I visited a small builder of lathes and machining centres who sells through dealers. He needs an AC servo motor for a feed axis, 3,000 a year, delivered with encoder, belt pulley and machine plate.

It must hold 8 N m at standstill, give 26 N m for 0.2 s and run to 4000 rpm. His drive has a 600 V link and feeds block currents into two phases at a time. It expects three rotor-position switching signals, a three-phase speed voltage of 10 mV per rpm and an overheating signal at 155 °C. The control wants 2500 lines at 5 V. All cables end in M23 plugs.

The belt is a 32 AT3 on 48 teeth, its middle 18 mm in front of the machine's seat. It pulls the shaft upward with 1200 N. Bearings must last 15,000 hours at a mean of 600 rpm.

The plate takes four M8 screws, 62.5 mm either side of the shaft, 86.5 below and 132.5 above it. It needs a 50 mm opening, 77.5 above the shaft. Dealers want one motor for stock, so it must unbolt from the plate on a standard FF115 flange and have a 19 x 40 keyed shaft end.

Behind the seat there is 440 mm of depth. The motor may reach 120 mm above the shaft and be 130 mm wide, cable plugs aside. The whole unit must stay under 18 kg, for one fitter to lift. It works in oil mist at 40 °C, IP64, without cooling air.

Dealers' fitters must be able to change pulley, shaft seal and encoder with hand tools, without disturbing the winding. No brake now, but keep room if it costs no length.

Works cost should stay below 700 euros. We are a motor works that winds and machines. Tooling money ends at 350,000 euros, and assembly has two hand benches.

# The design

**What the belt and the drive ask**

1. **Loads.** The belt's pitch radius is 48 x 3 / 2π = 22.9 mm, so 26 N m pulls 1130 N; I size for the stated 1200 N. It acts 33 mm in front of the flange face. With bearing centres 20 and 246 mm behind that face, the front one carries 1200 x 279 / 226 = 1480 N and the rear one 280 N.

2. **Front bearing.** A 6204 rated at 12.8 kN lasts (12.8 / 1.48)³ = about 645 million turns, or 17,900 h at 600 rpm. A slimmer 6004 of the same bore, at 9.4 kN, reaches only 7,100 h. The 6204 locates the shaft: a keeper plate clamps its outer ring, and a shoulder and circlip hold its inner ring. A 6203 floats at the rear against a wave washer, so heat can lengthen the shaft.

**Getting the torque into 440 mm**

3. **Magnets.** The rotor carries six poles of samarium-cobalt, for which I assume 0.65 T in the gap. Ferrite at about 0.35 T would stretch the 130 mm stack to 241 mm, and the unit from 393 to 504 mm. The dearer magnet stays, and the savings must come from the housings.

4. **Winding.** Nine coils of 26 turns put 78 turns in each phase. Two phases conduct: 4 x 78 x 0.65 T x 0.13 m x 0.029 m = 0.76 N m per ampere. So 8 N m takes 10.5 A and 26 N m takes 34 A; I allow 38 A for saturation. At 4000 rpm the winding generates 0.76 x 419 = 320 V, well under the link.

5. **Smooth feed.** Eighteen slots and six poles cog every 20 degrees. Four rows of magnets, stepped by 5 degrees, spread over that period. Each row sits on a sintered sleeve with two keyways; used from either end, one sleeve shape gives all four steps. An aramid band holds the magnets, and 0.5 mm of air gap remains.

**Reaching four bolts under a wide body**

6. **Waisted neck.** The flange bolts lie on a 115 mm circle, inside the corners of a 115 mm square body. A straight round body that clears their washers would be 100 mm across and, with the same 5 mm wall, hold a 90 mm stator. With torque going as diameter squared times length, its stack would grow to 130 x (105 / 90)² = 177 mm, and it would have no corners for the tie rods. So the front shield narrows behind the flange, and the bolts go in through four open corners. Some 26 mm between keeper and winding stays empty for a brake.

**A light housing that grips a hot stator**

7. **Extruded, not cast.** A cast sleeve 202 mm long with 1 degree of draft would change by 3.5 mm a side, against a wall of 5 mm. An extrusion keeps its section, and a second short length of the same profile encloses the feedback: one die, two housings. Aluminium also settles the mass. The stator housing weighs about 1.8 kg, where iron would weigh 4.7.

8. **Shrink fit.** The stack is 0.135 to 0.27 mm larger than its bore. At 180 °C the bore grows by 105 x 160 x 23e-6 = 0.39 mm, so the stack drops in against a step. With both at 115 °C, at least 0.025 mm of grip remains. That presses with about 1.5 MPa on 43,000 mm²; at a friction of 0.1 it holds some 340 N m, without pins.

9. **Tie rods.** Four M4 rods of class 10.9, drawn to 3 kN each, clamp this housing between the shields. Friction at 0.1 and 54 mm radius holds about 65 N m against the 26. The rods run in open ports in the profile's corners, which guide them into funnels in the front shield.

**Three kinds of signal behind the rear bearing**

10. **One magnet ring for two signals.** A six-pole ring on a keyed hub turns inside a nine-tooth tachometer stator. Three Hall latches, 40 degrees apart, read the ring's end, which gives 120 electrical degrees. Their places are set, but the latches aren't in the model yet. A separate position magnet would cost length and a second alignment. Stator and board turn together by 4 degrees each way, to be timed to the winding.

11. **Encoder outside.** Inside the housing it would be better protected, but a dealer would have to open the motor. A bought synchro-flange encoder sits on the rear cover, with a bellows coupling. A plugged hole in the housing's side reaches the coupling's screw, and a second one the tachometer hub's.

12. **Leads.** Three 2.5 mm² power leads are laced to the end turns and pass a grommet in the rear shield to the power connector. Three thermistors in series lie between the end turns. Their leads and the tachometer's plug into the Hall board, from which eleven leads go to the signal connector. The two connectors stand on a diagonal, so their plugs pass each other.

**Keeping oil out**

13. **Seals.** O-rings of 1.5 mm cord in 1.15 mm recesses are squeezed 23% at the housing joints. A flat gasket seals the connector base. A 20 x 35 x 7 seal with a dust lip runs on the shaft and comes out forward.

**Making**

- Die casting, A380: front shield, rear shield, rear cover, connector base. At 3,000 a year it forms the neck, bosses and hollows in one shot; it asks for draft, and fits, seats and holes are machined.
- Extrusion, 6063-T6: both housings, sawn and bored.
- Stamping, M400-50A: stator and tachometer sheets.
- Sintering: magnet sleeves and pulley, whose grooves and keyways run straight along the press stroke.
- Turning: C45 shaft, with ground seats; hub, rings and plugs from bar.
- Laser cutting, then boring: the S235 machine plate.
- Cold heading: tie rods. Moulding: tachometer insulators. Die cutting: base gasket, slot liners and wedges.
- Bought: bearings, magnets, seals, encoder, coupling, connectors, screws.

**Assembly and service**

1. Wind and impregnate the stator, then shrink it into its housing.
2. Build and balance the rotor, add keeper and bearings, and screw it into the front shield. Press in the seal.
3. Lower the housed stator over the rotor, fit the rear shield and draw up the tie rods.
4. Fit tachometer and Hall board, and time them.
5. Fit the feedback housing on two screws of its own, then the connector base. Plug in the signal leads from the open rear.
6. Fit cover, coupling, encoder and plugs, then pulley and plate.

For a new seal, an M12 screw in the pulley's web pushes it off the shaft; the key comes out, then the seal, through the plate's bore. For a new encoder, loosen the coupling through its plug and undo three clamps.

**Check against the brief**

- 8 N m at standstill: to be tested. About 64 m of doubled 0.95 mm wire carries the current and gives off some 130 W hot, partly through the plate. Less than 8 N m is left at 4000 rpm.
- 26 N m: to be tested. The power connector allows 40 A. Twelve belt teeth, taken at 1240 N, leave 9%; the belt's maker must confirm that load.
- 4000 rpm from 600 V: met by the voltage, 320 V. At 38 A the winding's 1.2 ohm takes 46 V more, which leaves some 230 V to switch the current.
- Bearings: met by rating life, 17,900 h against 15,000; how long their grease lasts in the hot motor is to be tested. Continuous 4000 rpm at full belt tension would leave only about 2,700 h.
- Shaft: 1200 N x 46 mm on the 19 mm circlip groove gives 82 MPa before the notch effect. Fatigue is to be worked out with the groove's notch factor, then tested.
- Speed voltage, position signals and thermal trip: to be tested. Encoder, 2500 lines at 5 V: met.
- Flange, shaft end, belt line, plate holes, opening and M23 connectors: met. The flange has a 95 mm spigot and four M8 bolts on 115 mm; the keyed end is 19 x 40 mm; the belt runs 33 - 15 = 18 mm before the seat. The holes lie 62.5 mm to either side, 86.5 below and 132.5 above, the 50 mm opening 77.5 above. All three connectors are M23. Only 5 mm of plate remains between its two large bores.
- Size: met. The unit is 393 mm deep, of 440; the motor is 117 wide over the nameplate screws, of 130, and reaches 109 above the shaft, of 120.
- Mass: estimated at 14.3 kg, perhaps up to 16, against 18; to be weighed.
- IP64 and 40 °C without cooling air: to be tested. The encoder is rated for 100 °C, and I expect about 95 °C at the cover it sits on.
- Hand-tool service: met for pulley and encoder. The key and the seal are tight fits, and drawing them out without marking the shaft is to be tested.
- Brake: room is kept at no cost in length, as the flange bolts need the neck anyway, but no brake has been chosen for it.
- Cost and tooling: not costed. The shared profile, the single sleeve shape and the sintered pulley serve them. Quotes must be set against 700 and 350,000 euros before release.
- Two hand benches for 3,000 a year: not shown; the assembly steps must be timed.
- Weak spot: the tightest shrink fit can stress the housing to 0.27 / 105 x 69,000 = 177 MPa, over the 170 MPa that 6063-T6 is sure to bear before it yields. This stays open: the sum must be redone with the stack's own give, and if it is still too high, the sheets need a narrower size band or the profile a stronger alloy.

design.py (build123d, millimetres) builds the pieces and their assembly, and ends with product, the parts list, where each made piece names the folder of its shop programs. Part 1 of 3:

FILE: design.py
"""Brushless AC servo motor, frame 63, 8 N m at 4000 rpm, with its machine plate, pulley and encoder.

Pieces that lie round the shaft are built with z along the shaft toward the rear and y up; station(x) puts them in place.
"""
import math

from build123d import *


# ---------------------------------------------------------------- body
AXIS_Z = 97  # shaft above the plate's lower edge
BODY, BODY_R = 115, 19
HOUSING_X, HOUSING_L = 46, 202  # x runs from the flange face to the rear
BAND_X, BAND_T = HOUSING_X + HOUSING_L, 10
FEEDBACK_X, FEEDBACK_L = BAND_X + BAND_T, 56
COVER_X, COVER_L = FEEDBACK_X + FEEDBACK_L, 20
ENCODER_X = COVER_X + COVER_L
STOCK = 0.5  # on the machined faces of castings
DRAFT, CORE_DRAFT = 1, 2
LEAD = 0.5  # lead-in chamfers
PILOT_PLAY = 0.02  # off a spigot's diameter, H7/g6: the spigots centre the rotor in the stator, and the encoder on the shaft
CLEAR = {2: 2.4, 2.5: 2.9, 3: 3.4, 4: 4.5, 5: 5.5, 6: 6.6, 8: 9}  # clearance holes
PITCH = {2: 0.4, 2.5: 0.45, 3: 0.5, 4: 0.7, 5: 0.8, 6: 1, 8: 1.25, 12: 1.75}
WASHER = {3: (3.2, 7, 0.5), 4: (4.3, 9, 0.8)}  # ISO 7089
CORNERS = [(1, 1), (-1, 1), (-1, -1), (1, -1)]

# extruded profile of both housings
PROFILE_BORE, PROFILE_WALL = 101, 2.5
VOID_FROM, VOID_INNER_R, VOID_R = 34.5, 57.5, 2  # the wall round the stator is as thick at the voids as at the flats, for the shrink fit
PORT_D, PORT_WALL, PORT_MOUTH, PORT_WEB = 5.5, 1.5, 3, 2  # an open screw port in each void guides its tie rod
STATOR_D, PILOT_D = 105, 104  # the two bores; the step between them stops the stator
PILOT_SEAT_L = 6.5  # the feedback housing keeps its full wall between the two seats, for the plugs' threads
CORD, GLAND_DEPTH, GLAND_WIDTH = 1.5, 1.15, 2  # O-rings of the housing joints
SEAL_LAND_R = 54.5  # the castings' joint faces are cored out beyond it
TIE_AT, TIE_L = 45, 220  # four M4 tie rods
TIE_HEAD, TIE_SOCKET, TIE_SHANK, TIE_THREAD_L = (7, 4), (3, 2.2), 3.55, 20  # headed like ISO 4762, with a rolled thread
TIE_SEAT_Z, TIE_SINK_D, TIE_WASHER, TIE_FUNNEL_D = 4.5, 8.5, (4.3, 8, 0.5), 7  # their heads are sunk in the rear shield
COVER_SCREW_AT = [(48.5 * a, 37.5 * b) for a, b in CORNERS]
FEEDBACK_SCREW_AT = [(51.5 * side, 29 * side) for side in (1, -1)]  # two M4 keep the feedback housing on while the cover is off
FEEDBACK_SEAT_Z, FEEDBACK_SINK_D = 21, 7.5
DOWEL_AT, DOWEL_D, DOWEL_GRIP = (28, -51.5), 3, 4  # clocks each joint
DOWEL_SLIP_D, DOWEL_SLIP_DEPTH = 3.2, 6

# ---------------------------------------------------------------- front shield
FLANGE, FLANGE_T, FLANGE_CORNER_D, FLANGE_EDGE_R = 105, 8, 137.5, 3
SPIGOT_D, SPIGOT_L, BOLT_CIRCLE = 95, 3, 115  # IEC 60072 flange FF115
SPIGOT_BAND = [-0.009, 0.013]  # j6
NECK_END = 39
NECK_FRONT, NECK_REAR = 47.3, 48.8  # from the axis to the neck's slanted faces
NECK_FILLETS = (2, 3)
SEAT_STOCK, BOLT_SEAT_FROM, NUT_SEAT_FROM = 0.7, 49.7, 58  # milled seats, along the diagonal
RIB_W = 4.5
RIB_CREST, RIB_FLARE, RIB_R = 3.5, 15, 1.2  # the neck's ribs are rounded, and widen toward their roots
FRONT_PILOT_L = 4
WEB_Z, WEB_T = 8, 4
RECESS_R, POCKET_R, POCKET_FLAT = 44.5, 48.8, 45
FACE_POCKET_DEPTH, FACE_RIM, BOLT_BOSS_R = 4.5, 2.5, 9.5  # cored out of the flange's face
NOSE_R, NOSE_BORE, BOSS_R = 21.5, 32, 27.5
WEB_RIBS, WEB_RIB_W, RIB_TOP = 8, 3, 1
SEAL_X, SEAL_D, SEAL_OD, SEAL_W = 1.5, 20, 35, 7  # pressed in and changed from the front
FRONT_BEARING, FRONT_BEARING_X = (20, 47, 14, 28.6), 13  # 6204: bore, outside, width, inner ring
KEEPER_X = FRONT_BEARING_X + FRONT_BEARING[2]
KEEPER_T, KEEPER_BORE, KEEPER_SCREW_R, KEEPER_LOBE_R = 4, 40, 32, 6
KEEPER_NIP, KEEPER_BOSS_D = 0.18, 9  # the boss ends short, so that the keeper springs against an outer ring that is up to 0.12 narrow
KEEPER_RING = (4.2, 8, 1)  # copper, seals each screw's hole

# ---------------------------------------------------------------- stator
SHEET, SHEETS, STACK_X = 0.5, 260, 82
STACK = SHEET * SHEETS
SHRINK_FIT, SHRINK_BAND = 0.2, [-0.03, 0.07]  # the housing goes on at 180 C; the smallest sheet stays tight in the top of its H7 until the thermistors trip
NOTCH_W, NOTCH_DEPTH = 4, 1.5  # lines the sheets up, and clocks the stack on the shrinking jig
STATOR_BORE, SLOTS, FIRST_SLOT = 58.4, 18, 10
SLOT_MOUTH, SLOT_ROOF, SLOT_FLOOR, TOOTH_W = 2.5, 30.4, 46, 4.4
LINER_T, LINER_CUFF = 0.25, 3
WEDGE_T, WEDGE_CENTRE, WEDGE_TOP = 0.35, 33.5, 35.5  # a round-backed cap on the tooth tips, whose legs lap the liner by 2.6
COILS, COIL_SPAN = 9, 60
END_TURN_R, END_TURN_W, END_TURN_Z = (44.5, 35), 7, (7, 24)  # outer and inner layer; heights over the stack
END_TURN_CROSSING = (24, 39)  # degrees between which a coil crosses to the inner layer
TAPE_T, TAPE_ANGLES = 0.3, (7, 53)  # phase insulation round each end turn; wherever two coils meet, at least one is taped
PTC, PTC_ANGLE, PTC_Z = (2.2, 3, 6), 56.5, 13  # one bead a phase, buried between the two layers, so far round from its coil's first slot
LEAD_D = 2.6  # power leads
LACING_W, LACING_T, LACING_ANGLE = 2.5, 0.4, 10  # ties both layers together, nine times at each end

# ---------------------------------------------------------------- rotor
SHAFT_END_D, SHAFT_END_L = 19, 40  # IEC 60072 shaft end, k6
KEY_B, KEY_L, KEY_DEPTH, KEY_HUB_DEPTH, KEY_X = 6, 32, 3.5, 2.8, -20  # DIN 6885 A
END_THREAD, END_THREAD_L, END_DRILL_L = 6, 18, 21
END_CENTRE_D, STUB_CENTRE_D = 8, 3  # 60 degree centres, DIN 332
K_FIT, PRESS_FIT, SLIP_FIT, GLUE_GAP = 0.01, 0.04, 0.02, 0.06
K_BAND = [-0.008, 0.005]  # k6 on the shaft end and under the front bearing, from their sizes as drawn
CLIP_T, CLIP_GROOVE, CLIP_SLOT = 1.2, 19, 1.3  # DIN 471
CLIP_LUG, CLIP_B, CLIP_HOLE, CLIP_GAP = 4, 2.6, 2, 3.6
SHOULDER_D, COLLAR_D, COLLAR_L, CORE_SEAT_D, REAR_SHOULDER_D = 25, 30, 4, 26, 22
SLEEVE_D, SLEEVES = 50, 4  # one for each row of magnets
SLEEVE_L = STACK / SLEEVES
POLES, MAGNET_T, MAGNET_ARC, SKEW = 6, 3.2, 54, 5
MAGNET_PLAY = 0.3  # a magnet is so much shorter than its sleeve, and drops in between the rings and the next rows' ribs
MAGNET_L = SLEEVE_L - MAGNET_PLAY
POLE_RIB, SPOKE_W, YOKE_R, SPOKE_R = (2.4, 1.2), 9, 19, 2  # a rib between each two magnets, and a spoke under it
SMALL_KEY_B, SMALL_KEY_DEPTH, SMALL_KEY_HUB_DEPTH, SINTER_PLAY = 4, 2.5, 1.8, 0.1  # DIN 6885 A; they clock the sleeves and the tachometer's hub
ROTOR_KEY_L, ROTOR_KEY_X = 40, [STACK_X + STACK / 2 + 44 * k for k in (-1, 0, 1)]
SINTER_FLAT = 0.2  # a pressed chamfer ends in a flat
BANDAGE_T = 0.5  # leaves an air gap of 0.5
RING_D, RING_T = 55, 4
REAR_BEARING, REAR_BEARING_X = (17, 40, 12, 24.4), 240  # 6203
WAVE_OD, WAVE_ID, WAVE_T, WAVE_HIGH = 39.6, 33.2, 0.5, 1.9  # 3.55 high when free: 70 N
CREEP_RING_X, CREEP_GROOVE_D = REAR_BEARING_X + REAR_BEARING[2] / 2, 42.6  # an O-ring keeps the floating outer ring from creeping round
PASSAGE_D, HUB_SEAT_D, STUB_D, STUB_END = 16, 12, 6, 307

# ---------------------------------------------------------------- rear shield and feedback
REAR_PILOT_L, BACK_PILOT_L, PILOT_BORE_R = 4, 6, 49.5
REAR_WEB_Z, REAR_WEB_T, REAR_BOSS_R, SHAFT_HOLE_R = 5, 4, 24, 11
REAR_RIBS, RIM_FLOOR = 4, 8  # the rim's corners are sunk to this thickness
WEB_GROMMET_AT, WEB_GROMMET_SEAT = (-7, 38), 18  # the winding's leads pass the web here
WEB_GROMMET_HOLE, WEB_GROMMET_BORE, WEB_GROMMET_T, WEB_GROMMET_FLANGE, WEB_GROMMET_BARB = 12, 8, 3, (16, 2), 0.7
EARTH_AT, EARTH_BOSS_D, EARTH_SEAT_Z = (23, -33), 9, 12  # spot-faced, and masked from the paint
HUB_X, HUB_D, HUB_CLAMP_L, HUB_COLLAR_L, HUB_L, HUB_SLIT = 261, 30, 10, 15, 31, 1
HUB_KEY_L, HUB_KEY_X = 10, HUB_X + 24
SLIT_SAW_D, SLIT_SAW_AT = 40, (-20.5, -3)  # the slit runs out in the saw's arc
CLAMP_SCREW_OFFSET, CLAMP_SCREW_SEAT, CLAMP_SCREW_ROOM = 9.5, 4.5, 7.6
HUB_FLAT_DEPTH, HUB_FLAT_ANGLE = 2.7, 75  # a flat balances the clamp's cuts, as the hub goes on after the rotor is balanced
TACHO_MAGNET_ID, TACHO_MAGNET_OD = 28, 36
TACHO_X, TACHO_SHEETS = 277, 20
TACHO_STACK = SHEET * TACHO_SHEETS
TACHO_BORE, TACHO_OD, TACHO_PILOT_D = 37, 64, 82
TACHO_TEETH, TACHO_TOOTH_W, TACHO_MOUTH, TACHO_SLOT_R, TACHO_FIRST_TOOTH = 9, 5, 2, (20, 28), 10
INSULATOR_T, INSULATOR_PLAY, INSULATOR_R, INSULATOR_GUARD = 1, 0.05, (19.5, 30.5), 3  # one on each end of the stack; their sleeves meet in the slots
TACHO_COIL_T, TACHO_COIL_R = 3.2, (21.1, 26)  # 195 turns each give 10 mV per rpm; the ring is longer than the stack, and its ends add three tenths to the teeth's flux
POST_R, POST_ANGLE, POST_W, POST_REACH, POST_LIP = 36.5, 30, 7, 42, 3
POST_THREAD_L, POST_DRILL_L = 8.5, 10.5
EAR_W, TIMING_RANGE = 16, 8
SPACER_BORE, SPACER_D, SPACER_L = 3.2, 6, 8
BOARD_X, BOARD_T, BOARD_D, BOARD_BORE = TACHO_X + TACHO_STACK + SPACER_L, 1.6, 82, 20
HALL_R, HALL_ANGLES = 16, (220, 260, 300)  # 120 electrical degrees apart and 30 off the slots of both stators: they switch on the flat top of the voltage
HEADER_PITCH, HEADER_BACK, HEADER_MOUTH, HEADER_H = 2, -4.4, 5, 6.4  # Molex DuraClik, side entry
HEADER_FLOOR, HEADER_SEAT, HEADER_PLUG_END = 0.8, -2, 9
LATCH_W, LATCH_T, BARB_Y, BARB_H = 3, 0.6, (2.5, 3.7), 0.4
HEADER_PINS, HEADER_AT = 11, (-11, 26)  # to the signal connector
PTC_HEADER_PINS, PTC_HEADER_AT = 2, (12, 26)
TACHO_HEADER_PINS, TACHO_HEADER_R, TACHO_HEADER_ANGLE = 4, 30, 210
COUPLING_X, COUPLING_D, COUPLING_L, COUPLING_HUB, COUPLING_SCREW_OFFSET = 299, 18, 29, 8, 5.8

# ---------------------------------------------------------------- rear cover
COVER_PILOT_L, COVER_WALL, COVER_EDGE_R, COVER_PAD_D = 6, 4, 1.5, 80
COVER_SEAT_Z, COVER_SINK_D, COVER_BOSS_R = 11.5, 9.5, 7
COVER_ROOM_R, COVER_VOID_DEPTH = 49.8, 14
CLAMP_R, CLAMP_ANGLE, CLAMP_BOSS_D, CLAMP_BOSS_Z = 33.2, 8, 8, 9
CLAMP_THREAD_L, CLAMP_DRILL_L = 7.5, 9
CLAMP_H, CLAMP_NIP = 5.5, 0.2  # a clamp's heel is so much shorter than the encoder's flange is thick

# ---------------------------------------------------------------- fittings on the body
BASE_X, BASE_L, BASE_W, BASE_H, BASE_R, BASE_EDGE_R = 287, 53, 74, 19, 2.5, 1.5
BASE_WALL, BASE_TOP = 3, 4
BASE_SCREW_AT, BASE_SINK_D, BASE_SEAT_Z, BASE_BOSS_D = (20, 30.5), 8, 7, 13
BASE_THREAD_L, BASE_DRILL_L = 9.5, 11.5
BASE_PAD_D, GASKET_HOLE, PAD_SINK = 6.8, 7, 0.3  # the screws draw four pads through the gasket onto bare spot faces, which earths the base
LEAD_HOLE_D, GROMMET_D, GROMMET_BORE, GROMMET_FLANGE = 17.5, 18, 14, (19, 1.5)  # a grommet under each connector
WINDOW_L, WINDOW_W, WINDOW_R = 38, 44, 6  # in the feedback housing, under the base
GASKET_T, GASKET_SET = 1, 0.8  # free and squeezed
BASE_PAD_H = GASKET_SET + PAD_SINK
BASE_Z = AXIS_Z + BODY / 2 + GASKET_SET
FOOT_Z = BASE_Z + BASE_H
CONNECTOR_OFFSET = (13.5, 14)  # power connector forward and far, signal connector rearward and near
FOOT, FOOT_T, FOOT_R, FOOT_HOLES, FOOT_BORE = 25, 2.5, 2.5, 19.8, 17  # M23 square flange
FOOT_RING_D = 19  # an O-ring in each foot, which stands on the base's bare top
FOOT_THREAD_L, FOOT_DRILL_L, FOOT_BOSS_D, FOOT_BOSS_H = 6.5, 7.5, 6, 5
ELBOW, ELBOW_CORNER, ELBOW_H = 22, 6, 31.5
BARREL_Z, BARREL_D, BARREL_L, BARREL_SEAM, BARREL_BORE, BARREL_SPIGOT = 20, 21.5, 21, 16, 16.5, 19
BEAD_W, BEAD_D = 1.2, 22.8  # where the barrel meets the elbow
LATCH_WINDOW, LATCH_TONGUE, LATCH_AT = (6, 4.2, 2), (2.4, 3, 0.6), (1, -2.5)  # high, long and deep; up and back from the shell
SHELL_D, SHELL_BORE, SHELL_L = 23, 20, 10  # thread M23 x 1, for the nut of the machine's plug
SHELL_PITCH, SHELL_TURNS, SHELL_RIPPLE = 1, 8, 0.12  # the thread is drawn as shallow rings
CONTACT_TAIL = 8  # from the elbow's centre to the crimp ends
POWER_PINS = [(4.5, a) for a in (0, 90, 180, 270)]  # radius, angle
SIGNAL_PINS = [(6.5, 10 + 40 * k) for k in range(9)] + [(2.3, 90 + 120 * k) for k in range(3)]
PLUG_X = HUB_X + HUB_CLAMP_L / 2  # in line with the tachometer's clamp screw
FAR_PLUG_X = COUPLING_X + COUPLING_HUB / 2  # a second plug, on the far side, for the coupling's screw
PLUG_HEAD_D, PLUG_HEAD_T, PLUG_L, PLUG_SINK_D = 14.2, 1.5, 5, 15
PLUG_SLOT, PLUG_SLOT_ANGLE = (9, 1.5, 0.8), -32
PLUG_THREAD, PLUG_PITCH, PLUG_RELIEF = 5, 0.5, (4.2, 1)
PLUG_RING_D, PLUG_GROOVE_D = 9, 10.8  # O-ring under the head, and the middle of its groove
NAMEPLATE_AT, NAMEPLATE, NAMEPLATE_SCREWS = (85, 23.7), (74, 26.5, 0.5), 64
NAMEPLATE_THREAD_L, NAMEPLATE_DRILL_L = 5.5, 7
LABEL_X, LABEL_UP, LABEL_D, LABEL_T = 22.5, 6, 20, 0.2

# ---------------------------------------------------------------- encoder, synchro flange 58
ENCODER_D, ENCODER_L, ENCODER_SPIGOT, ENCODER_SPIGOT_L = 58, 44, 50, 4
ENCODER_CAP_D = 51
ENCODER_FLANGE_T, ENCODER_GROOVE_D, ENCODER_SHAFT_L = 3, 51, 10
SOCKET_DIP, SOCKET_SEAT, SOCKET_L, SOCKET_GASKET_T, SOCKET_BLEND_R = 8, 33, 24, 0.5, 6

# ---------------------------------------------------------------- machine plate and pulley
PLATE_W, PLATE_H, PLATE_T, PLATE_R, PLATE_EDGE = 146, 240, 15, 8, 1
PLATE_BORE, PLATE_BORE_Y = 50, 77.5
PLATE_PLAY = 0.08  # the seat is so much wider than the flange's spigot, E7
PLATE_HOLE_INSET, PLATE_SINK_D, PLATE_SINK = 10.5, 15, 9  # for M8 socket screws of the machine
BOLT_L, BOLT_WASHER = 18, (8.4, 15, 1.6)  # ISO 7092
PULLEY_X, PULLEY_FACE, PULLEY_L, PULLEY_HUB_D = -50, 34, 42, 34
# For a steel-cord belt 32 AT3, which the ball screw's flanged pulley guides: 26 N m pull 1130 N; 12 teeth in mesh bear 1240 N, the cords 1400
BELT_PITCH, BELT_CORD, PULLEY_TEETH = 3, 0.2, 48  # the cords lie so far over the tips
GROOVE_FLOOR, GROOVE_DEPTH, GROOVE_ANGLE, GROOVE_R, TIP_R = 1.65, 1, 50, 0.25, 0.25  # AT3, ISO 17396
PULLEY_WEB = -SHAFT_END_L - PULLEY_X  # it is drawn against the shaft's end
JACK_THREAD = 12  # a screw in the web pushes the pulley off
END_WASHER_D, END_WASHER_T, END_SINK_D = 34, 5, 13.5


# ================================================================ helpers
def tan(degrees):
    return math.tan(math.radians(degrees))


def polar(r, degrees):
    return r * math.cos(math.radians(degrees)), r * math.sin(math.radians(degrees))


def station(x):
    """The frame of a piece that lies round the shaft, x behind the flange face."""
    return Plane(origin=(x, 0, AXIS_Z), x_dir=(0, 1, 0), z_dir=(1, 0, 0)).location


def near_side(x, up, depth=0):
    """A frame on the near face of the body, z outward."""
    return Plane(origin=(x, depth - BODY / 2, AXIS_Z + up), x_dir=(1, 0, 0), z_dir=(0, -1, 0)).location


def far_side(x, up, depth=0):
    return Plane(origin=(x, BODY / 2 - depth, AXIS_Z + up), x_dir=(1, 0, 0), z_dir=(0, 1, 0)).location


def section(points, plane=Plane.XZ):
    """A closed outline on an upright plane; a third number rounds that corner."""
    with BuildSketch(plane) as sketch:
        with BuildLine():
            Polyline(*[p[:2] for p in points], close=True)
        make_face()
        for p in points:
            if len(p) > 2:
                fillet(sketch.vertices().sort_by_distance((p[0], p[1], 0))[0], p[2])
    return sketch.sketch


def upright(degrees):
    """The plane through the axis at that angle: x is the radius, y runs along the shaft."""
    return Plane.XZ.rotated((0, 0, degrees))


def round_off(radius):
    """Rounds all the corners of the pockets being sketched; what is narrower than two radii drops out."""
    pockets = [offset(offset(face, -radius, mode=Mode.PRIVATE), radius, mode=Mode.PRIVATE) for face in faces() if face.area > 8 * radius**2]
    add(pockets, mode=Mode.REPLACE)


def round_floor(z, radius):
    """Rounds the corners of the pocket floors at that height in the part being built."""
    fillet(faces().filter_by(Plane.XY).filter_by_position(Axis.Z, z - 0.05, z + 0.05).edges(), radius)


def tube(bore, outside, length):
    with BuildPart() as part:
        with BuildSketch():
            Circle(outside / 2)
            Circle(bore / 2, mode=Mode.SUBTRACT)
        extrude(amount=length)
    return part.part


def bore_holes(plane, points, d, depth, point=None):
    """Holes into the part being built, down from the plane; point is the drill's angle in a blind hole."""
    tip = d / 2 / tan(point / 2) if point else 0
    for p in points:
        at = Plane(plane.from_local_coords((*p, 0)), x_dir=plane.x_dir, z_dir=plane.z_dir)
        side = Plane(at.origin, x_dir=at.x_dir, z_dir=-at.y_dir)
        revolve(section([(0, 0), (d / 2, 0), (d / 2, -depth), (0, -depth - tip)], side), Axis(at.origin, at.z_dir), mode=Mode.SUBTRACT)


def tapped_holes(plane, points, d, thread, drilled):
    bore_holes(plane, points, d, thread)
    bore_holes(plane, points, d - PITCH[d], drilled, 140)


def facing_front(z):
    """The plane at z seen from the front; y stays up, so x is reversed."""
    return Plane(origin=(0, 0, z), x_dir=(-1, 0, 0), z_dir=(0, 0, -1))


def from_front(points):
    return [(-x, y) for x, y in points]


TIES = [(TIE_AT * a, TIE_AT * b) for a, b in CORNERS]
BOLTS = [polar(BOLT_CIRCLE / 2, 45 + 90 * k) for k in range(4)]
KEEPER_SCREWS = [polar(KEEPER_SCREW_R, 90 * k) for k in range(4)]
POSTS = [polar(POST_R, POST_ANGLE + 120 * k) for k in range(3)]
CLAMPS = [polar(CLAMP_R, CLAMP_ANGLE + 120 * k) for k in range(3)]
BASE_SCREWS = [(BASE_SCREW_AT[0] * a, BASE_SCREW_AT[1] * b) for a, b in CORNERS]
FEET = [(side * CONNECTOR_OFFSET[0], -side * CONNECTOR_OFFSET[1]) for side in (-1, 1)]
FOOT_SCREWS = [(x + FOOT_HOLES / 2 * a, y + FOOT_HOLES / 2 * b) for x, y in FEET for a, b in CORNERS]
NAMEPLATE_HOLES = [NAMEPLATE_AT[0] + side * NAMEPLATE_SCREWS / 2 for side in (-1, 1)]
PLATE_HOLES = [(side * (PLATE_W / 2 - PLATE_HOLE_INSET), y - AXIS_Z) for side in (-1, 1) for y in (PLATE_HOLE_INSET, PLATE_H - PLATE_HOLE_INSET)]


def spigot_cut(face, way, d, length, inner, play=PILOT_PLAY):
    """What the lathe takes off a joint face and its spigot, as (radius, z); way is +1 if the spigot points to the rear."""
    r, top = (d - play) / 2, face + way * length
    return [(inner, top), (r - LEAD, top), (r, top - way * LEAD), (r, face), (BODY, face), (BODY, top + way), (inner, top + way)]


# ================================================================ castings
def neck_face(d):
    """z of the flange's back and of the closing plate's front as cast, d along a diagonal."""
    return FLANGE_T + SEAT_STOCK - (d - NECK_FRONT) * tan(DRAFT), NECK_END - SEAT_STOCK + (d - NECK_REAR) * tan(DRAFT)


def between_ribs(inner, outer, count, first=0):
    with BuildSketch() as pockets:
        Circle(outer)
        Circle(inner, mode=Mode.SUBTRACT)
        with PolarLocations((inner + outer) / 2, count, first):
            Rectangle(outer, WEB_RIB_W, mode=Mode.SUBTRACT)
        round_off(2.5)
    return pockets.sketch


def rim_voids(radius, bosses=False):
    """What is cored out of the corners of a square rim."""
    with BuildSketch() as voids:
        RectangleRounded(BODY - 2 * FACE_RIM, BODY - 2 * FACE_RIM, BODY_R - FACE_RIM)
        Circle(SEAL_LAND_R, mode=Mode.SUBTRACT)
        with PolarLocations(BODY / 2, 4):
            Rectangle(BODY_R, RIB_W, mode=Mode.SUBTRACT)
        if bosses:
            with Locations(DOWEL_AT):
                Circle(1.5 * DOWEL_D, mode=Mode.SUBTRACT)
            with Locations(COVER_SCREW_AT):
                Circle(COVER_BOSS_R, mode=Mode.SUBTRACT)
        round_off(radius)
    return voids.sketch


BOSS_END = KEEPER_X - KEEPER_NIP
FRONT_SHIELD_BORE = [(FRONT_BEARING[1] / 2 + LEAD, BOSS_END), (FRONT_BEARING[1] / 2, BOSS_END - LEAD), (FRONT_BEARING[1] / 2, FRONT_BEARING_X),
                     (NOSE_BORE / 2, FRONT_BEARING_X), (NOSE_BORE / 2, SEAL_X + SEAL_W - 1)]
SEAL_SEAT = [(SEAL_OD / 2 + LEAD, -2 * LEAD), (SEAL_OD / 2, LEAD), (SEAL_OD / 2, SEAL_X + SEAL_W), (NOSE_BORE / 2 - 1, SEAL_X + SEAL_W)]
SEAL_FLOOR = SEAL_X + SEAL_W - STOCK  # as cast; the two cores meet here


def front_shield_casting():
    front, rear, web_back = -STOCK, HOUSING_X + STOCK, WEB_Z + WEB_T
    with BuildPart() as casting:
        with BuildSketch(Plane.XY.offset(NECK_END - 2)):  # closing plate, its front drafted toward the four slides
            RectangleRounded(BODY, BODY, BODY_R)
        extrude(amount=rear - NECK_END + 2)
        for angle in range(45, 360, 90):
            extrude(section([(0, 0), (BODY, 0), (BODY, neck_face(BODY)[1]), (0, neck_face(0)[1])], upright(angle)), BODY, both=True, mode=Mode.SUBTRACT)
        with BuildSketch(Plane.XY.offset(front)) as flange:  # flange and neck
            Rectangle(FLANGE, FLANGE)
            Circle(FLANGE_CORNER_D / 2, mode=Mode.INTERSECT)
            fillet(flange.vertices(), FLANGE_EDGE_R)
        extrude(amount=NECK_END + 1 - front)
        for angle in range(45, 360, 90):
            pocket = [(BODY, neck_face(BODY)[0]), (BODY, neck_face(BODY)[1]), (NECK_REAR, neck_face(NECK_REAR)[1], NECK_FILLETS[1]), (NECK_FRONT, neck_face(NECK_FRONT)[0], NECK_FILLETS[0])]
            extrude(section(pocket, upright(angle)), BODY, both=True, mode=Mode.SUBTRACT)
        high, crest = (BODY - FLANGE) / 2, FLANGE / 2 - 0.1
        flank = [(crest - high, RIB_CREST / 2 + high * tan(RIB_FLARE)), (crest, RIB_CREST / 2, RIB_R)]
        for angle in range(0, 360, 90):  # wedge ribs, which rise out of the flange's edge to the closing plate
            rib = section([(x, -y, *r) for x, y, *r in flank] + flank[::-1], Plane.XY.offset(FLANGE_T).rotated((0, 0, angle)))
            rise = Vector(*polar(high, angle), NECK_END - LEAD - FLANGE_T)
            extrude(rib, rise.length, dir=rise)
        with BuildSketch(Plane.XY.offset(front)):  # spigots
            Circle(SPIGOT_D / 2 + STOCK)
        extrude(amount=-SPIGOT_L, taper=CORE_DRAFT)
        with BuildSketch(Plane.XY.offset(rear)):
            Circle(STATOR_D / 2 + STOCK)
        extrude(amount=FRONT_PILOT_L, taper=CORE_DRAFT)
        recess = [(0, front - SPIGOT_L), (RECESS_R + 0.5, front - SPIGOT_L), (RECESS_R + 0.3, RIB_TOP, 0.5), (NOSE_R - 0.6, RIB_TOP, 0.5), (NOSE_R - 0.7, front), (0, front)]
        revolve(section(recess), Axis.Z, mode=Mode.SUBTRACT)
        with BuildSketch(Plane.XY.offset(RIB_TOP)):
            add(between_ribs(NOSE_R, RECESS_R - 0.3, WEB_RIBS, 180 / WEB_RIBS))
        extrude(amount=WEB_Z - RIB_TOP, taper=CORE_DRAFT + 1, mode=Mode.SUBTRACT)
        round_floor(WEB_Z, 1.5)
        with BuildSketch(Plane.XY.offset(front)):
            Rectangle(FLANGE - 2 * FACE_RIM, FLANGE - 2 * FACE_RIM)
            Circle(FLANGE_CORNER_D / 2 - FACE_RIM, mode=Mode.INTERSECT)
            Circle(SPIGOT_D / 2 + 1, mode=Mode.SUBTRACT)
            with Locations(BOLTS):
                Circle(BOLT_BOSS_R, mode=Mode.SUBTRACT)
            with PolarLocations(FLANGE / 2, 4):
                Rectangle(FLANGE_T * 2, RIB_W, mode=Mode.SUBTRACT)
            round_off(1.3)
        extrude(amount=FACE_POCKET_DEPTH - front, taper=CORE_DRAFT + 3, mode=Mode.SUBTRACT)
        with BuildSketch(Plane.XY.offset(rear + FRONT_PILOT_L)):  # room for the optional brake
            Circle(POCKET_R)
            Rectangle(2 * POCKET_FLAT, 2 * POCKET_FLAT, rotation=45, mode=Mode.INTERSECT)
        extrude(amount=web_back - rear - FRONT_PILOT_L, taper=CORE_DRAFT, mode=Mode.SUBTRACT)
        with BuildSketch(Plane.XY.offset(web_back)) as boss:  # bearing boss, screw bosses and their ribs
            Circle(BOSS_R + 0.5)
            with PolarLocations(KEEPER_SCREW_R - 4, 4):
                SlotCenterToCenter(8, KEEPER_BOSS_D + 1)
            fillet([v for v in boss.vertices() if math.hypot(v.X, v.Y) < BOSS_R + 1], 2)
        extrude(amount=BOSS_END + STOCK - web_back, taper=CORE_DRAFT)
        with BuildSketch(Plane.XY.offset(web_back - 1)):
            with PolarLocations((KEEPER_SCREW_R + POCKET_R + 1) / 2, 4):
                Rectangle(POCKET_R + 1 - KEEPER_SCREW_R, WEB_RIB_W + 1)
        extrude(amount=KEEPER_X - 2 - web_back, taper=CORE_DRAFT)
        round_floor(web_back, 1)
        with BuildSketch(Plane.XY.offset(WEB_Z)):
            with Locations(KEEPER_SCREWS):
                Circle(CLEAR[4] / 2 - 0.2)
        extrude(amount=3 * WEB_T, taper=CORE_DRAFT + 1, mode=Mode.SUBTRACT)
        seat, seal, lip = FRONT_BEARING[1] / 2 - 0.3, SEAL_OD / 2 - 0.3, NOSE_BORE / 2 - 0.3
        core = [(0, BOSS_END + STOCK), (seat, BOSS_END + STOCK), (seat - 0.5, FRONT_BEARING_X + STOCK, 0.8), (lip, FRONT_BEARING_X + STOCK),
                (lip - 0.3, SEAL_FLOOR), (seal - 0.3, SEAL_FLOOR, 0.6), (seal, front), (0, front)]
        revolve(section(core), Axis.Z, mode=Mode.SUBTRACT)
    return casting.part


def make_front_shield():
    with BuildPart() as shield:
        add(front_shield_casting())
        revolve(section(spigot_cut(0, -1, SPIGOT_D, SPIGOT_L, RECESS_R - 2, play=0)), Axis.Z, mode=Mode.SUBTRACT)
        revolve(section(spigot_cut(HOUSING_X, 1, STATOR_D, FRONT_PILOT_L, POCKET_FLAT - 2)), Axis.Z, mode=Mode.SUBTRACT)
        revolve(section([(0, KEEPER_X + 1), (KEEPER_SCREW_R + 7, KEEPER_X + 1), (KEEPER_SCREW_R + 7, BOSS_END), *FRONT_SHIELD_BORE, (0, FRONT_SHIELD_BORE[-1][1])]), Axis.Z, mode=Mode.SUBTRACT)
        revolve(section([(0, SEAL_SEAT[0][1]), *SEAL_SEAT, (0, SEAL_SEAT[-1][1])]), Axis.Z, mode=Mode.SUBTRACT)
        for angle in range(45, 360, 90):  # seats of the bolt heads and nuts
            for start, z in ((BOLT_SEAT_FROM, FLANGE_T), (NUT_SEAT_FROM, NECK_END - 2)):
                extrude(section([(start, z), (BODY, z), (BODY, z + 2), (start, z + 2)], upright(angle)), BODY / 2, both=True, mode=Mode.SUBTRACT)
        bore_holes(facing_front(0), BOLTS, CLEAR[8], FLANGE_T + 1)
        bore_holes(facing_front(WEB_Z), KEEPER_SCREWS, CLEAR[4], KEEPER_X - WEB_Z)
        with Locations([(*p, HOUSING_X) for p in TIES]):
            CounterSinkHole(CLEAR[4] / 2, TIE_FUNNEL_D / 2, HOUSING_X - NECK_END + 1, 90)
        bore_holes(Plane.XY.offset(HOUSING_X), [DOWEL_AT], DOWEL_D, DOWEL_GRIP + 1, 140)
    return shield.part


def corner_voids():
    """The four hollows of the profile, which the tie rods and cover screws pass through."""
    with BuildSketch() as voids:
        RectangleRounded(BODY - 2 * PROFILE_WALL, BODY - 2 * PROFILE_WALL, BODY_R - PROFILE_WALL)
        Circle(VOID_INNER_R, mode=Mode.SUBTRACT)
        Rectangle(2 * VOID_FROM, BODY, mode=Mode.SUBTRACT)
        Rectangle(BODY, 2 * VOID_FROM, mode=Mode.SUBTRACT)
        fillet([v for v in voids.vertices() if min(abs(v.X), abs(v.Y)) < VOID_FROM + 0.1], VOID_R)
    return voids.sketch


REAR_SEAT_Z = (REAR_BEARING_X - BAND_X, REAR_BEARING_X - BAND_X + REAR_BEARING[2] + WAVE_HIGH)
REAR_SHIELD_BORE = [(REAR_BEARING[1] / 2 + LEAD, REAR_SEAT_Z[0] - 1), (REAR_BEARING[1] / 2, REAR_SEAT_Z[0] - 1 + LEAD), (REAR_BEARING[1] / 2, REAR_SEAT_Z[1]), (SHAFT_HOLE_R + 1, REAR_SEAT_Z[1])]
POST_Z = TACHO_X - BAND_X


def rear_shield_casting():
    front, rear, web_back = -STOCK, BAND_T + STOCK, REAR_WEB_Z + REAR_WEB_T
    boss_end, seat = REAR_SEAT_Z[0] - 1 - STOCK, REAR_BEARING[1] / 2 - 0.3
    with BuildPart() as casting:
        with BuildSketch(Plane.XY.offset(front)):
            RectangleRounded(BODY, BODY, BODY_R)
        extrude(amount=rear - front, taper=DRAFT)
        with BuildSketch(Plane.XY.offset(front)):
            Circle(PILOT_D / 2 + STOCK)
        extrude(amount=-REAR_PILOT_L, taper=CORE_DRAFT)
        with BuildSketch(Plane.XY.offset(rear)):
            Circle(PILOT_D / 2 + STOCK)
        extrude(amount=BACK_PILOT_L, taper=CORE_DRAFT)
        revolve(section([(0, front - REAR_PILOT_L), (PILOT_BORE_R + 0.5, front - REAR_PILOT_L), (PILOT_BORE_R + 0.3, 0, 0.5), (0, 0)]), Axis.Z, mode=Mode.SUBTRACT)
        revolve(section([(0, rear + BACK_PILOT_L), (PILOT_BORE_R + 0.5, rear + BACK_PILOT_L), (PILOT_BORE_R + 0.3, web_back), (0, web_back)]), Axis.Z, mode=Mode.SUBTRACT)
        revolve(section([(0, boss_end), (REAR_BOSS_R, boss_end), (REAR_BOSS_R + 0.5, 0, 0.5), (REAR_BOSS_R + 3, 0), (REAR_BOSS_R + 3, 1), (0, 1)]), Axis.Z)
        extrude(between_ribs(REAR_BOSS_R + 1.1, PILOT_BORE_R - 0.3, REAR_RIBS, 45), REAR_WEB_Z, taper=CORE_DRAFT + 1, mode=Mode.SUBTRACT)
        round_floor(REAR_WEB_Z, 1)
        with BuildSketch(Plane.XY.offset(rear)):
            add(rim_voids(1))
        extrude(amount=RIM_FLOOR - rear, taper=CORE_DRAFT + 3, mode=Mode.SUBTRACT)
        round_floor(RIM_FLOOR, 0.5)
        with BuildSketch(Plane.XY.offset(web_back)):  # posts of the tachometer
            with PolarLocations((POST_R + POST_REACH) / 2, 3, POST_ANGLE):
                SlotCenterToCenter(POST_REACH - POST_R, POST_W + 1.5)
        extrude(amount=POST_Z + STOCK - web_back, taper=CORE_DRAFT)
        with BuildSketch(Plane.XY.offset(POST_Z + STOCK)):
            with PolarLocations(TACHO_PILOT_D / 2 + 1.25, 3, POST_ANGLE):
                Rectangle(3.5, 5)
        extrude(amount=POST_LIP - STOCK, taper=CORE_DRAFT + 1)
        with BuildSketch(Plane.XY.offset(web_back)):
            with Locations(EARTH_AT):
                Circle(EARTH_BOSS_D / 2 + 0.3)
        extrude(amount=EARTH_SEAT_Z + STOCK - web_back, taper=CORE_DRAFT + 3)
        round_floor(web_back, 1)
        core = [(0, boss_end), (seat, boss_end), (seat - 0.5, REAR_SEAT_Z[1] - STOCK, 0.8), (SHAFT_HOLE_R + 0.2, REAR_SEAT_Z[1] - STOCK), (SHAFT_HOLE_R, web_back), (0, web_back)]
        revolve(section(core), Axis.Z, mode=Mode.SUBTRACT)
    return casting.part


def make_rear_shield():
    with BuildPart() as shield:
        add(rear_shield_casting())
        revolve(section(spigot_cut(0, -1, PILOT_D, REAR_PILOT_L, PILOT_BORE_R - 2)), Axis.Z, mode=Mode.SUBTRACT)
        revolve(section(spigot_cut(BAND_T, 1, PILOT_D, BACK_PILOT_L, PILOT_BORE_R - 1)), Axis.Z, mode=Mode.SUBTRACT)
        mouth = REAR_SHIELD_BORE[0][1]
        revolve(section([(0, mouth - 1), (REAR_BOSS_R + 2, mouth - 1), (REAR_BOSS_R + 2, mouth), *REAR_SHIELD_BORE, (0, REAR_SEAT_Z[1])]), Axis.Z, mode=Mode.SUBTRACT)
        bore_holes(Plane.XY.offset(CREEP_RING_X - BAND_X + GLAND_WIDTH / 2), [(0, 0)], CREEP_GROOVE_D, GLAND_WIDTH)
        bore_holes(Plane.XY.offset(POST_Z + POST_LIP), [(0, 0)], TACHO_PILOT_D, POST_LIP)
        tapped_holes(Plane.XY.offset(POST_Z), POSTS, 3, POST_THREAD_L, POST_DRILL_L)
        for points, d in ((TIES, CLEAR[4]), (FEEDBACK_SCREW_AT, 4), (COVER_SCREW_AT, 5), ([DOWEL_AT], DOWEL_D)):
            bore_holes(Plane.XY.offset(BAND_T), points, d, BAND_T)
        bore_holes(Plane.XY.offset(BAND_T), TIES, TIE_SINK_D, BAND_T - TIE_SEAT_Z)
        bore_holes(Plane.XY.offset(EARTH_SEAT_Z + STOCK), [EARTH_AT], WEB_GROMMET_SEAT, STOCK)
        bore_holes(Plane.XY.offset(EARTH_SEAT_Z), [EARTH_AT], 4, EARTH_SEAT_Z)
        for d, depth in ((WEB_GROMMET_HOLE, REAR_WEB_T), (WEB_GROMMET_SEAT, REAR_WEB_T - WEB_GROMMET_T)):
            bore_holes(Plane.XY.offset(REAR_WEB_Z + REAR_WEB_T), [WEB_GROMMET_AT], d, depth)
    return shield.part


COVER_BORE = [(ENCODER_SPIGOT / 2 + GLAND_WIDTH, COVER_L), (ENCODER_SPIGOT / 2 + GLAND_WIDTH, COVER_L - GLAND_DEPTH), (ENCODER_SPIGOT / 2 + 0.3, COVER_L - GLAND_DEPTH),
              (ENCODER_SPIGOT / 2, COVER_L - GLAND_DEPTH - 0.3), (ENCODER_SPIGOT / 2, COVER_L - COVER_WALL - 1.5)]


def rear_cover_casting():
    front, back = -STOCK, COVER_L - STOCK
    floor = back - COVER_WALL
    with BuildPart() as casting:
        with BuildSketch(Plane.XY.offset(front)):
            RectangleRounded(BODY, BODY, BODY_R)
        extrude(amount=back - front, taper=DRAFT)
        fillet(casting.edges().group_by(Axis.Z)[-1], COVER_EDGE_R)
        with BuildSketch(Plane.XY.offset(back)):  # seat of the encoder
            Circle(COVER_PAD_D / 2)
        extrude(amount=2 * STOCK, taper=10)
        with BuildSketch(Plane.XY.offset(front)):
            Circle(PILOT_D / 2 + STOCK)
        extrude(amount=-COVER_PILOT_L, taper=CORE_DRAFT)
        room = [(0, front - COVER_PILOT_L), (COVER_ROOM_R, front - COVER_PILOT_L), (COVER_ROOM_R - 0.7, floor, 1.5), (ENCODER_SPIGOT / 2 - 0.3, floor), (ENCODER_SPIGOT / 2 - 0.6, COVER_L + STOCK), (0, COVER_L + STOCK)]
        revolve(section(room), Axis.Z, mode=Mode.SUBTRACT)
        with BuildSketch(Plane.XY.offset(floor)):
            with Locations(CLAMPS):
                Circle(CLAMP_BOSS_D / 2 + 0.3)
        extrude(amount=CLAMP_BOSS_Z - floor, taper=CORE_DRAFT + 1)
        with BuildSketch(Plane.XY.offset(front)):  # the corners are cored out beside the screws
            add(rim_voids(1.9, bosses=True))
        extrude(amount=COVER_VOID_DEPTH - front, taper=CORE_DRAFT, mode=Mode.SUBTRACT)
        with BuildSketch(Plane.XY.offset(front)):
            with Locations(COVER_SCREW_AT):
                Circle(CLEAR[5] / 2 - 0.25)
        extrude(amount=COVER_SEAT_Z - 2 - front, taper=CORE_DRAFT + 1, mode=Mode.SUBTRACT)
        with BuildSketch(Plane.XY.offset(back)):
            with Locations(COVER_SCREW_AT):
                Circle(COVER_SINK_D / 2 + 0.4)
        extrude(amount=COVER_SEAT_Z - back, taper=CORE_DRAFT + 1, mode=Mode.SUBTRACT)
    return casting.part


def make_rear_cover():
    with BuildPart() as cover:
        add(rear_cover_casting())
        revolve(section(spigot_cut(0, -1, PILOT_D, COVER_PILOT_L, PILOT_BORE_R - 2)), Axis.Z, mode=Mode.SUBTRACT)
        revolve(section([(0, COVER_L + 1), (COVER_PAD_D / 2 + 1, COVER_L + 1), (COVER_PAD_D / 2 + 1, COVER_L), *COVER_BORE, (0, COVER_BORE[-1][1])]), Axis.Z, mode=Mode.SUBTRACT)
        bore_holes(Plane.XY.offset(COVER_SEAT_Z), COVER_SCREW_AT, CLEAR[5], COVER_SEAT_Z)
        tapped_holes(Plane.XY.offset(COVER_L), CLAMPS, 3, CLAMP_THREAD_L, CLAMP_DRILL_L)
        bore_holes(facing_front(0), from_front([DOWEL_AT]), DOWEL_D, DOWEL_GRIP + 1, 140)
    return cover.part


def connector_base_casting():
    ceiling, top = BASE_H - BASE_TOP, BASE_H + STOCK
    with BuildPart() as casting:
        with BuildSketch(Plane.XY.offset(-STOCK)):
            RectangleRounded(BASE_L, BASE_W, BASE_R)
        extrude(amount=top + STOCK, taper=CORE_DRAFT)
        fillet(casting.edges().group_by(Axis.Z)[-1], BASE_EDGE_R)
        with BuildSketch(Plane.XY.offset(-STOCK)):
            with Locations(BASE_SCREWS):
                Circle(BASE_PAD_D / 2 + STOCK)
        extrude(amount=-BASE_PAD_H, taper=10)
        with BuildSketch(Plane.XY.offset(-STOCK)) as room:
            Rectangle(BASE_L - 2 * BASE_WALL, BASE_W - 2 * BASE_WALL)
            with Locations(BASE_SCREWS):
                Circle(BASE_BOSS_D / 2, mode=Mode.SUBTRACT)
            fillet(room.vertices(), 1.5)
        extrude(amount=ceiling + STOCK, taper=CORE_DRAFT, mode=Mode.SUBTRACT)
        round_floor(ceiling, 0.8)
        with BuildSketch(Plane.XY.offset(ceiling + 1)):  # bosses of the connector screws
            with Locations(FOOT_SCREWS):
                Circle(FOOT_BOSS_D / 2 + 0.3)
            Rectangle(BASE_L - 2 * BASE_WALL + 2, BASE_W, mode=Mode.INTERSECT)
        extrude(amount=-FOOT_BOSS_H - 1, taper=CORE_DRAFT + 1)
        with BuildSketch(Plane.XY.offset(ceiling)):
            with Locations(FEET):
                Circle(LEAD_HOLE_D / 2 - 0.25)
        extrude(amount=top - ceiling, taper=CORE_DRAFT + 2, mode=Mode.SUBTRACT)
        with BuildSketch(Plane.XY.offset(top)):
            with Locations(BASE_SCREWS):
                Circle(BASE_SINK_D / 2 + 0.2)
        extrude(amount=BASE_SEAT_Z - top, taper=CORE_DRAFT + 0.5, mode=Mode.SUBTRACT)
    return casting.part


def make_connector_base():
    with BuildPart() as base:
        add(connector_base_casting())
        split(bisect_by=Plane.XY)
        split(bisect_by=Plane.XY.offset(BASE_H), keep=Keep.BOTTOM)
        with BuildSketch():
            with Locations(BASE_SCREWS):
                Circle(BASE_PAD_D / 2)
        extrude(amount=-BASE_PAD_H)
        bore_holes(Plane.XY.offset(BASE_SEAT_Z), BASE_SCREWS, CLEAR[4], BASE_SEAT_Z + BASE_PAD_H)
        bore_holes(Plane.XY.offset(BASE_H), FEET, LEAD_HOLE_D, BASE_TOP)
        tapped_holes(Plane.XY.offset(BASE_H), FOOT_SCREWS, 2.5, FOOT_THREAD_L, FOOT_DRILL_L)
    return base.part


# ================================================================ housings
def housing_profile():
    with BuildSketch() as profile:
        RectangleRounded(BODY, BODY, BODY_R)
        Circle(PROFILE_BORE / 2, mode=Mode.SUBTRACT)
        add(corner_voids(), mode=Mode.SUBTRACT)
        with PolarLocations(math.hypot(TIE_AT, TIE_AT), 4, 45):  # screw ports, hung from the outer wall
            Circle(PORT_D / 2 + PORT_WALL)
            Rectangle(PORT_D + PROFILE_WALL, PORT_WEB, align=(Align.MIN, Align.CENTER))
            Circle(PORT_D / 2, mode=Mode.SUBTRACT)
            Rectangle(PORT_D, PORT_MOUTH, align=(Align.MAX, Align.CENTER), mode=Mode.SUBTRACT)
    return profile.sketch


def gland(d, face, way):
    """An O-ring's recess and the lead-in of a bore, from the end face inward."""
    floor = face + way * GLAND_DEPTH
    return [(d / 2 + GLAND_WIDTH, face), (d / 2 + GLAND_WIDTH, floor), (d / 2 + 0.3, floor), (d / 2, floor + way * 0.3)]


def pilot_seat(face, way):
    floor = face + way * PILOT_SEAT_L
    return [*gland(PILOT_D, face, way), (PILOT_D / 2, floor), (PROFILE_BORE / 2 - 0.5, floor)]


STATOR_STOP = STACK_X + STACK - HOUSING_X
STATOR_HOUSING_BORE = [*gland(STATOR_D, 0, 1), (STATOR_D / 2, STATOR_STOP), (PILOT_D / 2, STATOR_STOP), *gland(PILOT_D, HOUSING_L, -1)[::-1]]
FEEDBACK_HOUSING_BORE = [*pilot_seat(0, 1), *pilot_seat(FEEDBACK_L, -1)[::-1]]
NEAR_FACE = Plane(origin=(-BODY / 2, 0, 0), x_dir=(0, 0, 1), z_dir=(-1, 0, 0))  # x along the shaft, y up
FAR_FACE = Plane(origin=(BODY / 2, 0, 0), x_dir=(0, 0, 1), z_dir=(1, 0, 0))  # x along the shaft, y down
TOP_FACE = Plane(origin=(0, BODY / 2, BASE_X - FEEDBACK_X), x_dir=(0, 0, 1), z_dir=(0, 1, 0))  # under the middle of the base
PLUG_FACES = [NEAR_FACE.shift_origin(NEAR_FACE.from_local_coords((PLUG_X - FEEDBACK_X, -CLAMP_SCREW_OFFSET))),
              FAR_FACE.shift_origin(FAR_FACE.from_local_coords((FAR_PLUG_X - FEEDBACK_X, COUPLING_SCREW_OFFSET)))]


def make_stator_housing():
    with BuildPart() as housing:
        extrude(housing_profile(), HOUSING_L)
        revolve(section([(0, 0), *STATOR_HOUSING_BORE, (0, HOUSING_L)]), Axis.Z, mode=Mode.SUBTRACT)
        bore_holes(facing_front(0), from_front([DOWEL_AT]), DOWEL_SLIP_D, DOWEL_SLIP_DEPTH, 140)
        bore_holes(Plane.XY.offset(HOUSING_L), [DOWEL_AT], DOWEL_SLIP_D, DOWEL_SLIP_DEPTH, 140)
        tapped_holes(NEAR_FACE, [(x - HOUSING_X, NAMEPLATE_AT[1]) for x in NAMEPLATE_HOLES], 2, NAMEPLATE_THREAD_L, NAMEPLATE_DRILL_L)
    return housing.part

def make_feedback_housing():
    with BuildPart() as housing:
        extrude(housing_profile(), FEEDBACK_L)
        revolve(section([(0, 0), *FEEDBACK_HOUSING_BORE, (0, FEEDBACK_L)]), Axis.Z, mode=Mode.SUBTRACT)
        with BuildSketch(TOP_FACE):
            RectangleRounded(WINDOW_L, WINDOW_W, WINDOW_R)
        extrude(amount=-BODY / 4, mode=Mode.SUBTRACT)
        tapped_holes(TOP_FACE, BASE_SCREWS, 4, BASE_THREAD_L, BASE_DRILL_L)
        bore_holes(TOP_FACE, BASE_SCREWS, GASKET_HOLE, PAD_SINK)
        bore_holes(Plane.XY.offset(FEEDBACK_L), FEEDBACK_SCREW_AT, FEEDBACK_SINK_D, FEEDBACK_L - FEEDBACK_SEAT_Z)
        bore_holes(Plane.XY.offset(FEEDBACK_L), FEEDBACK_SCREW_AT, CLEAR[4], FEEDBACK_L)
        for side in PLUG_FACES:
            bore_holes(side, [(0, 0)], PLUG_SINK_D, PLUG_HEAD_T)
            bore_holes(side, [(0, 0)], PLUG_THREAD, BODY / 4)
            with BuildSketch(side.offset(-PLUG_HEAD_T)):
                Circle((PLUG_GROOVE_D + GLAND_WIDTH) / 2)
                Circle((PLUG_GROOVE_D - GLAND_WIDTH) / 2, mode=Mode.SUBTRACT)
            extrude(amount=-GLAND_DEPTH, mode=Mode.SUBTRACT)
        bore_holes(facing_front(0), from_front([DOWEL_AT]), DOWEL_SLIP_D, DOWEL_SLIP_DEPTH, 140)
        bore_holes(Plane.XY.offset(FEEDBACK_L), [DOWEL_AT], DOWEL_SLIP_D, DOWEL_SLIP_DEPTH, 140)
    return housing.part


def tie_rod_outline(thread):
    """(radius, z) from the tip to the top of the head, which bears on z = 0."""
    head, high, r = TIE_HEAD[0] / 2, TIE_HEAD[1], TIE_SHANK / 2
    end = [(thread / 2, 0.5 - TIE_L), (thread / 2, TIE_THREAD_L - TIE_L), (r, TIE_THREAD_L - TIE_L)] if thread else [(r, 0.25 - TIE_L)]
    return [(0, -TIE_L), (r - 0.25, -TIE_L), *end, (r, -0.2), (r + 0.2, 0), (head - 0.2, 0), (head, 0.2), (head, high - 0.4), (head - 0.4, high), (0, high)]


def make_tie_rod(thread=4):
    with BuildPart() as rod:
        revolve(section(tie_rod_outline(thread)), Axis.Z)
        with BuildSketch(Plane.XY.offset(TIE_HEAD[1])):
            RegularPolygon(TIE_SOCKET[0] / 2, 6, major_radius=False)
        extrude(amount=-TIE_SOCKET[1], mode=Mode.SUBTRACT)
    return rod.part


# ================================================================ stator
SLOT_HALF = 180 / SLOTS  # the flanks run parallel to the teeth
SLOT_CENTRE = (SLOT_FLOOR + TOOTH_W / 2) / (1 + math.sin(math.radians(SLOT_HALF)))
SLOT_R = SLOT_FLOOR - SLOT_CENTRE
WEDGE_R = WEDGE_CENTRE * math.sin(math.radians(SLOT_HALF)) - TOOTH_W / 2  # to the slot's flanks


def slot_shape(inset, start=None):
    """One round-bottomed slot along +x, inset from its walls: from the radius start outward, or rounded there like the wedge."""
    r = SLOT_R - inset
    x, y = polar(r, 90 + SLOT_HALF)
    near = start or WEDGE_CENTRE + polar(WEDGE_R - inset, 90 + SLOT_HALF)[0]
    half = y - (SLOT_CENTRE + x - near) * tan(SLOT_HALF)
    with BuildSketch() as slot:
        with BuildLine():
            for side in (-1, 1):
                Line((near, side * half), (SLOT_CENTRE + x, side * y))
            ThreePointArc((SLOT_CENTRE + x, -y), (SLOT_CENTRE + r, 0), (SLOT_CENTRE + x, y))
            if start:
                Line((near, half), (near, -half))
            else:
                ThreePointArc((near, half), (WEDGE_CENTRE - WEDGE_R + inset, 0), (near, -half))
        make_face()
    return slot.sketch


def make_stator_lamination():
    slot = slot_shape(0, SLOT_ROOF)
    with BuildPart() as sheet:
        with BuildSketch():
            Circle((STATOR_D + SHRINK_FIT) / 2)
            Circle(STATOR_BORE / 2, mode=Mode.SUBTRACT)
            with PolarLocations(0, SLOTS, FIRST_SLOT):
                add(slot, mode=Mode.SUBTRACT)
            with PolarLocations(SLOT_ROOF, SLOTS, FIRST_SLOT):
                Rectangle(SLOT_ROOF - STATOR_BORE / 2 + 3, SLOT_MOUTH, mode=Mode.SUBTRACT)
            with Locations((STATOR_D / 2, 0)):  # notch, behind a tooth
                Rectangle(2 * NOTCH_DEPTH, NOTCH_W, mode=Mode.SUBTRACT)
        extrude(amount=SHEET)
    return sheet.part


def make_slot_liner():
    outer, inner = slot_shape(0, SLOT_ROOF), slot_shape(LINER_T, SLOT_ROOF - 1)
    with BuildPart() as liner:
        with BuildSketch():
            add(outer)
            add(inner, mode=Mode.SUBTRACT)
        extrude(amount=STACK + 2 * LINER_CUFF)
    return liner.part


def make_slot_wedge():
    outer, inner = slot_shape(LINER_T), slot_shape(LINER_T + WEDGE_T)
    with BuildPart() as wedge:
        with BuildSketch():
            add(outer)
            add(inner, mode=Mode.SUBTRACT)
            Rectangle(2 * WEDGE_TOP, 2 * SLOT_R, mode=Mode.INTERSECT)
        extrude(amount=STACK + 2 * LINER_CUFF)
    return wedge.part


def end_turn(cover=0):
    """The head of a coil over the stack's end at z = 0, with a cover so thick."""
    (outer, inner), (low, high), (leaves, arrives) = END_TURN_R, END_TURN_Z, END_TURN_CROSSING
    with BuildPart() as head:
        with BuildSketch(Plane.XY.offset(low - cover)):
            with BuildLine() as way:
                CenterArc((0, 0), outer, 0, leaves)
                crossing = Line(polar(outer, leaves), polar(inner, arrives))
                CenterArc((0, 0), inner, arrives, COIL_SPAN - arrives)
                fillet([way.vertices().sort_by_distance(crossing @ end)[0] for end in (0, 1)], END_TURN_W)
                offset(amount=END_TURN_W / 2 + cover)
            make_face()
        extrude(amount=high - low + 2 * cover)
        fillet(head.edges().group_by(Axis.Z)[-1], END_TURN_W / 2 - 1 + cover)
    return head.part


def make_stator_coil():
    """One coil of the basket winding: it leaves its first slot in the outer layer and enters the other in the inner one."""
    head, low = end_turn(), END_TURN_Z[0]
    in_liner, in_wedge = slot_shape(LINER_T, WEDGE_TOP), slot_shape(LINER_T + WEDGE_T)
    with BuildPart() as coil:
        with Locations((0, 0, STACK / 2)):
            add(head)
        with BuildSketch(Plane.XY.offset(STACK / 2 + LINER_CUFF + 0.5)):
            with Locations(polar(END_TURN_R[0], 0), polar(END_TURN_R[1], COIL_SPAN)):
                Circle(END_TURN_W / 2 - 0.2)
        extrude(amount=low - LINER_CUFF)
        with BuildSketch():
            with PolarLocations(0, 2, 0, 2 * COIL_SPAN):
                add(in_liner)
                add(in_wedge)
        extrude(amount=STACK / 2 + low - 1)
        mirror(about=Plane.XY)
    return coil.part


def make_phase_tape(way):
    """Round an end turn, with z = 0 on the stack's end; way is +1 at the rear and -1 at the drive end."""
    taped, bare = end_turn(TAPE_T), end_turn()
    first, last = TAPE_ANGLES
    with BuildPart() as tape:
        add(taped)
        add(bare, mode=Mode.SUBTRACT)
        extrude(section([(0, 0), polar(BODY, first), polar(BODY, last)], Plane.XY), 2 * END_TURN_Z[1], both=True, mode=Mode.INTERSECT)
        if way < 0:
            mirror(about=Plane.XY, mode=Mode.REPLACE)
    return tape.part


def make_thermistor():
    with BuildPart() as bead:
        with BuildSketch():
            RectangleRounded(*PTC[:2], 1)
        extrude(amount=PTC[2])
    return bead.part


def make_lacing(lead=0):
    """Round both layers of end turns, and a lead so thick that lies on the outer one; x is the radius, y the height over the stack."""
    outer, inner = END_TURN_R[0] + END_TURN_W / 2 + TAPE_T, END_TURN_R[1] - END_TURN_W / 2 - TAPE_T
    low, high = END_TURN_Z[0] - TAPE_T, END_TURN_Z[1] + TAPE_T
    over_lead = [(END_TURN_R[0] + side * lead / 2, high + lead) for side in (1, -1) if lead]
    loop = section([(inner, low), (outer, low), (outer, high), *over_lead, (inner, high)], Plane.XY)
    with BuildPart() as lacing:
        with BuildSketch():
            add(loop)
            offset(amount=LACING_T)
            add(loop, mode=Mode.SUBTRACT)
        extrude(amount=LACING_W / 2, both=True)
    return lacing.part


# ================================================================ rotor
COLLAR_X = STACK_X - RING_T
SHAFT_STEPS = [  # diameter, from x, to x
    (SHAFT_END_D + K_FIT, -SHAFT_END_L, 0), (FRONT_BEARING[0] + K_FIT, 0, KEEPER_X), (SHOULDER_D, KEEPER_X, COLLAR_X - COLLAR_L), (COLLAR_D, COLLAR_X - COLLAR_L, COLLAR_X),
    (CORE_SEAT_D + PRESS_FIT, COLLAR_X, STACK_X + STACK + RING_T + 1), (REAR_SHOULDER_D, STACK_X + STACK + RING_T + 1, REAR_BEARING_X),
    (REAR_BEARING[0] + K_FIT, REAR_BEARING_X, REAR_BEARING_X + REAR_BEARING[2] + 1), (PASSAGE_D, REAR_BEARING_X + REAR_BEARING[2] + 1, HUB_X),
    (HUB_SEAT_D - SLIP_FIT, HUB_X, HUB_X + HUB_L + 1), (STUB_D - SLIP_FIT, HUB_X + HUB_L + 1, STUB_END)]
CLIP_X = FRONT_BEARING_X - CLIP_T
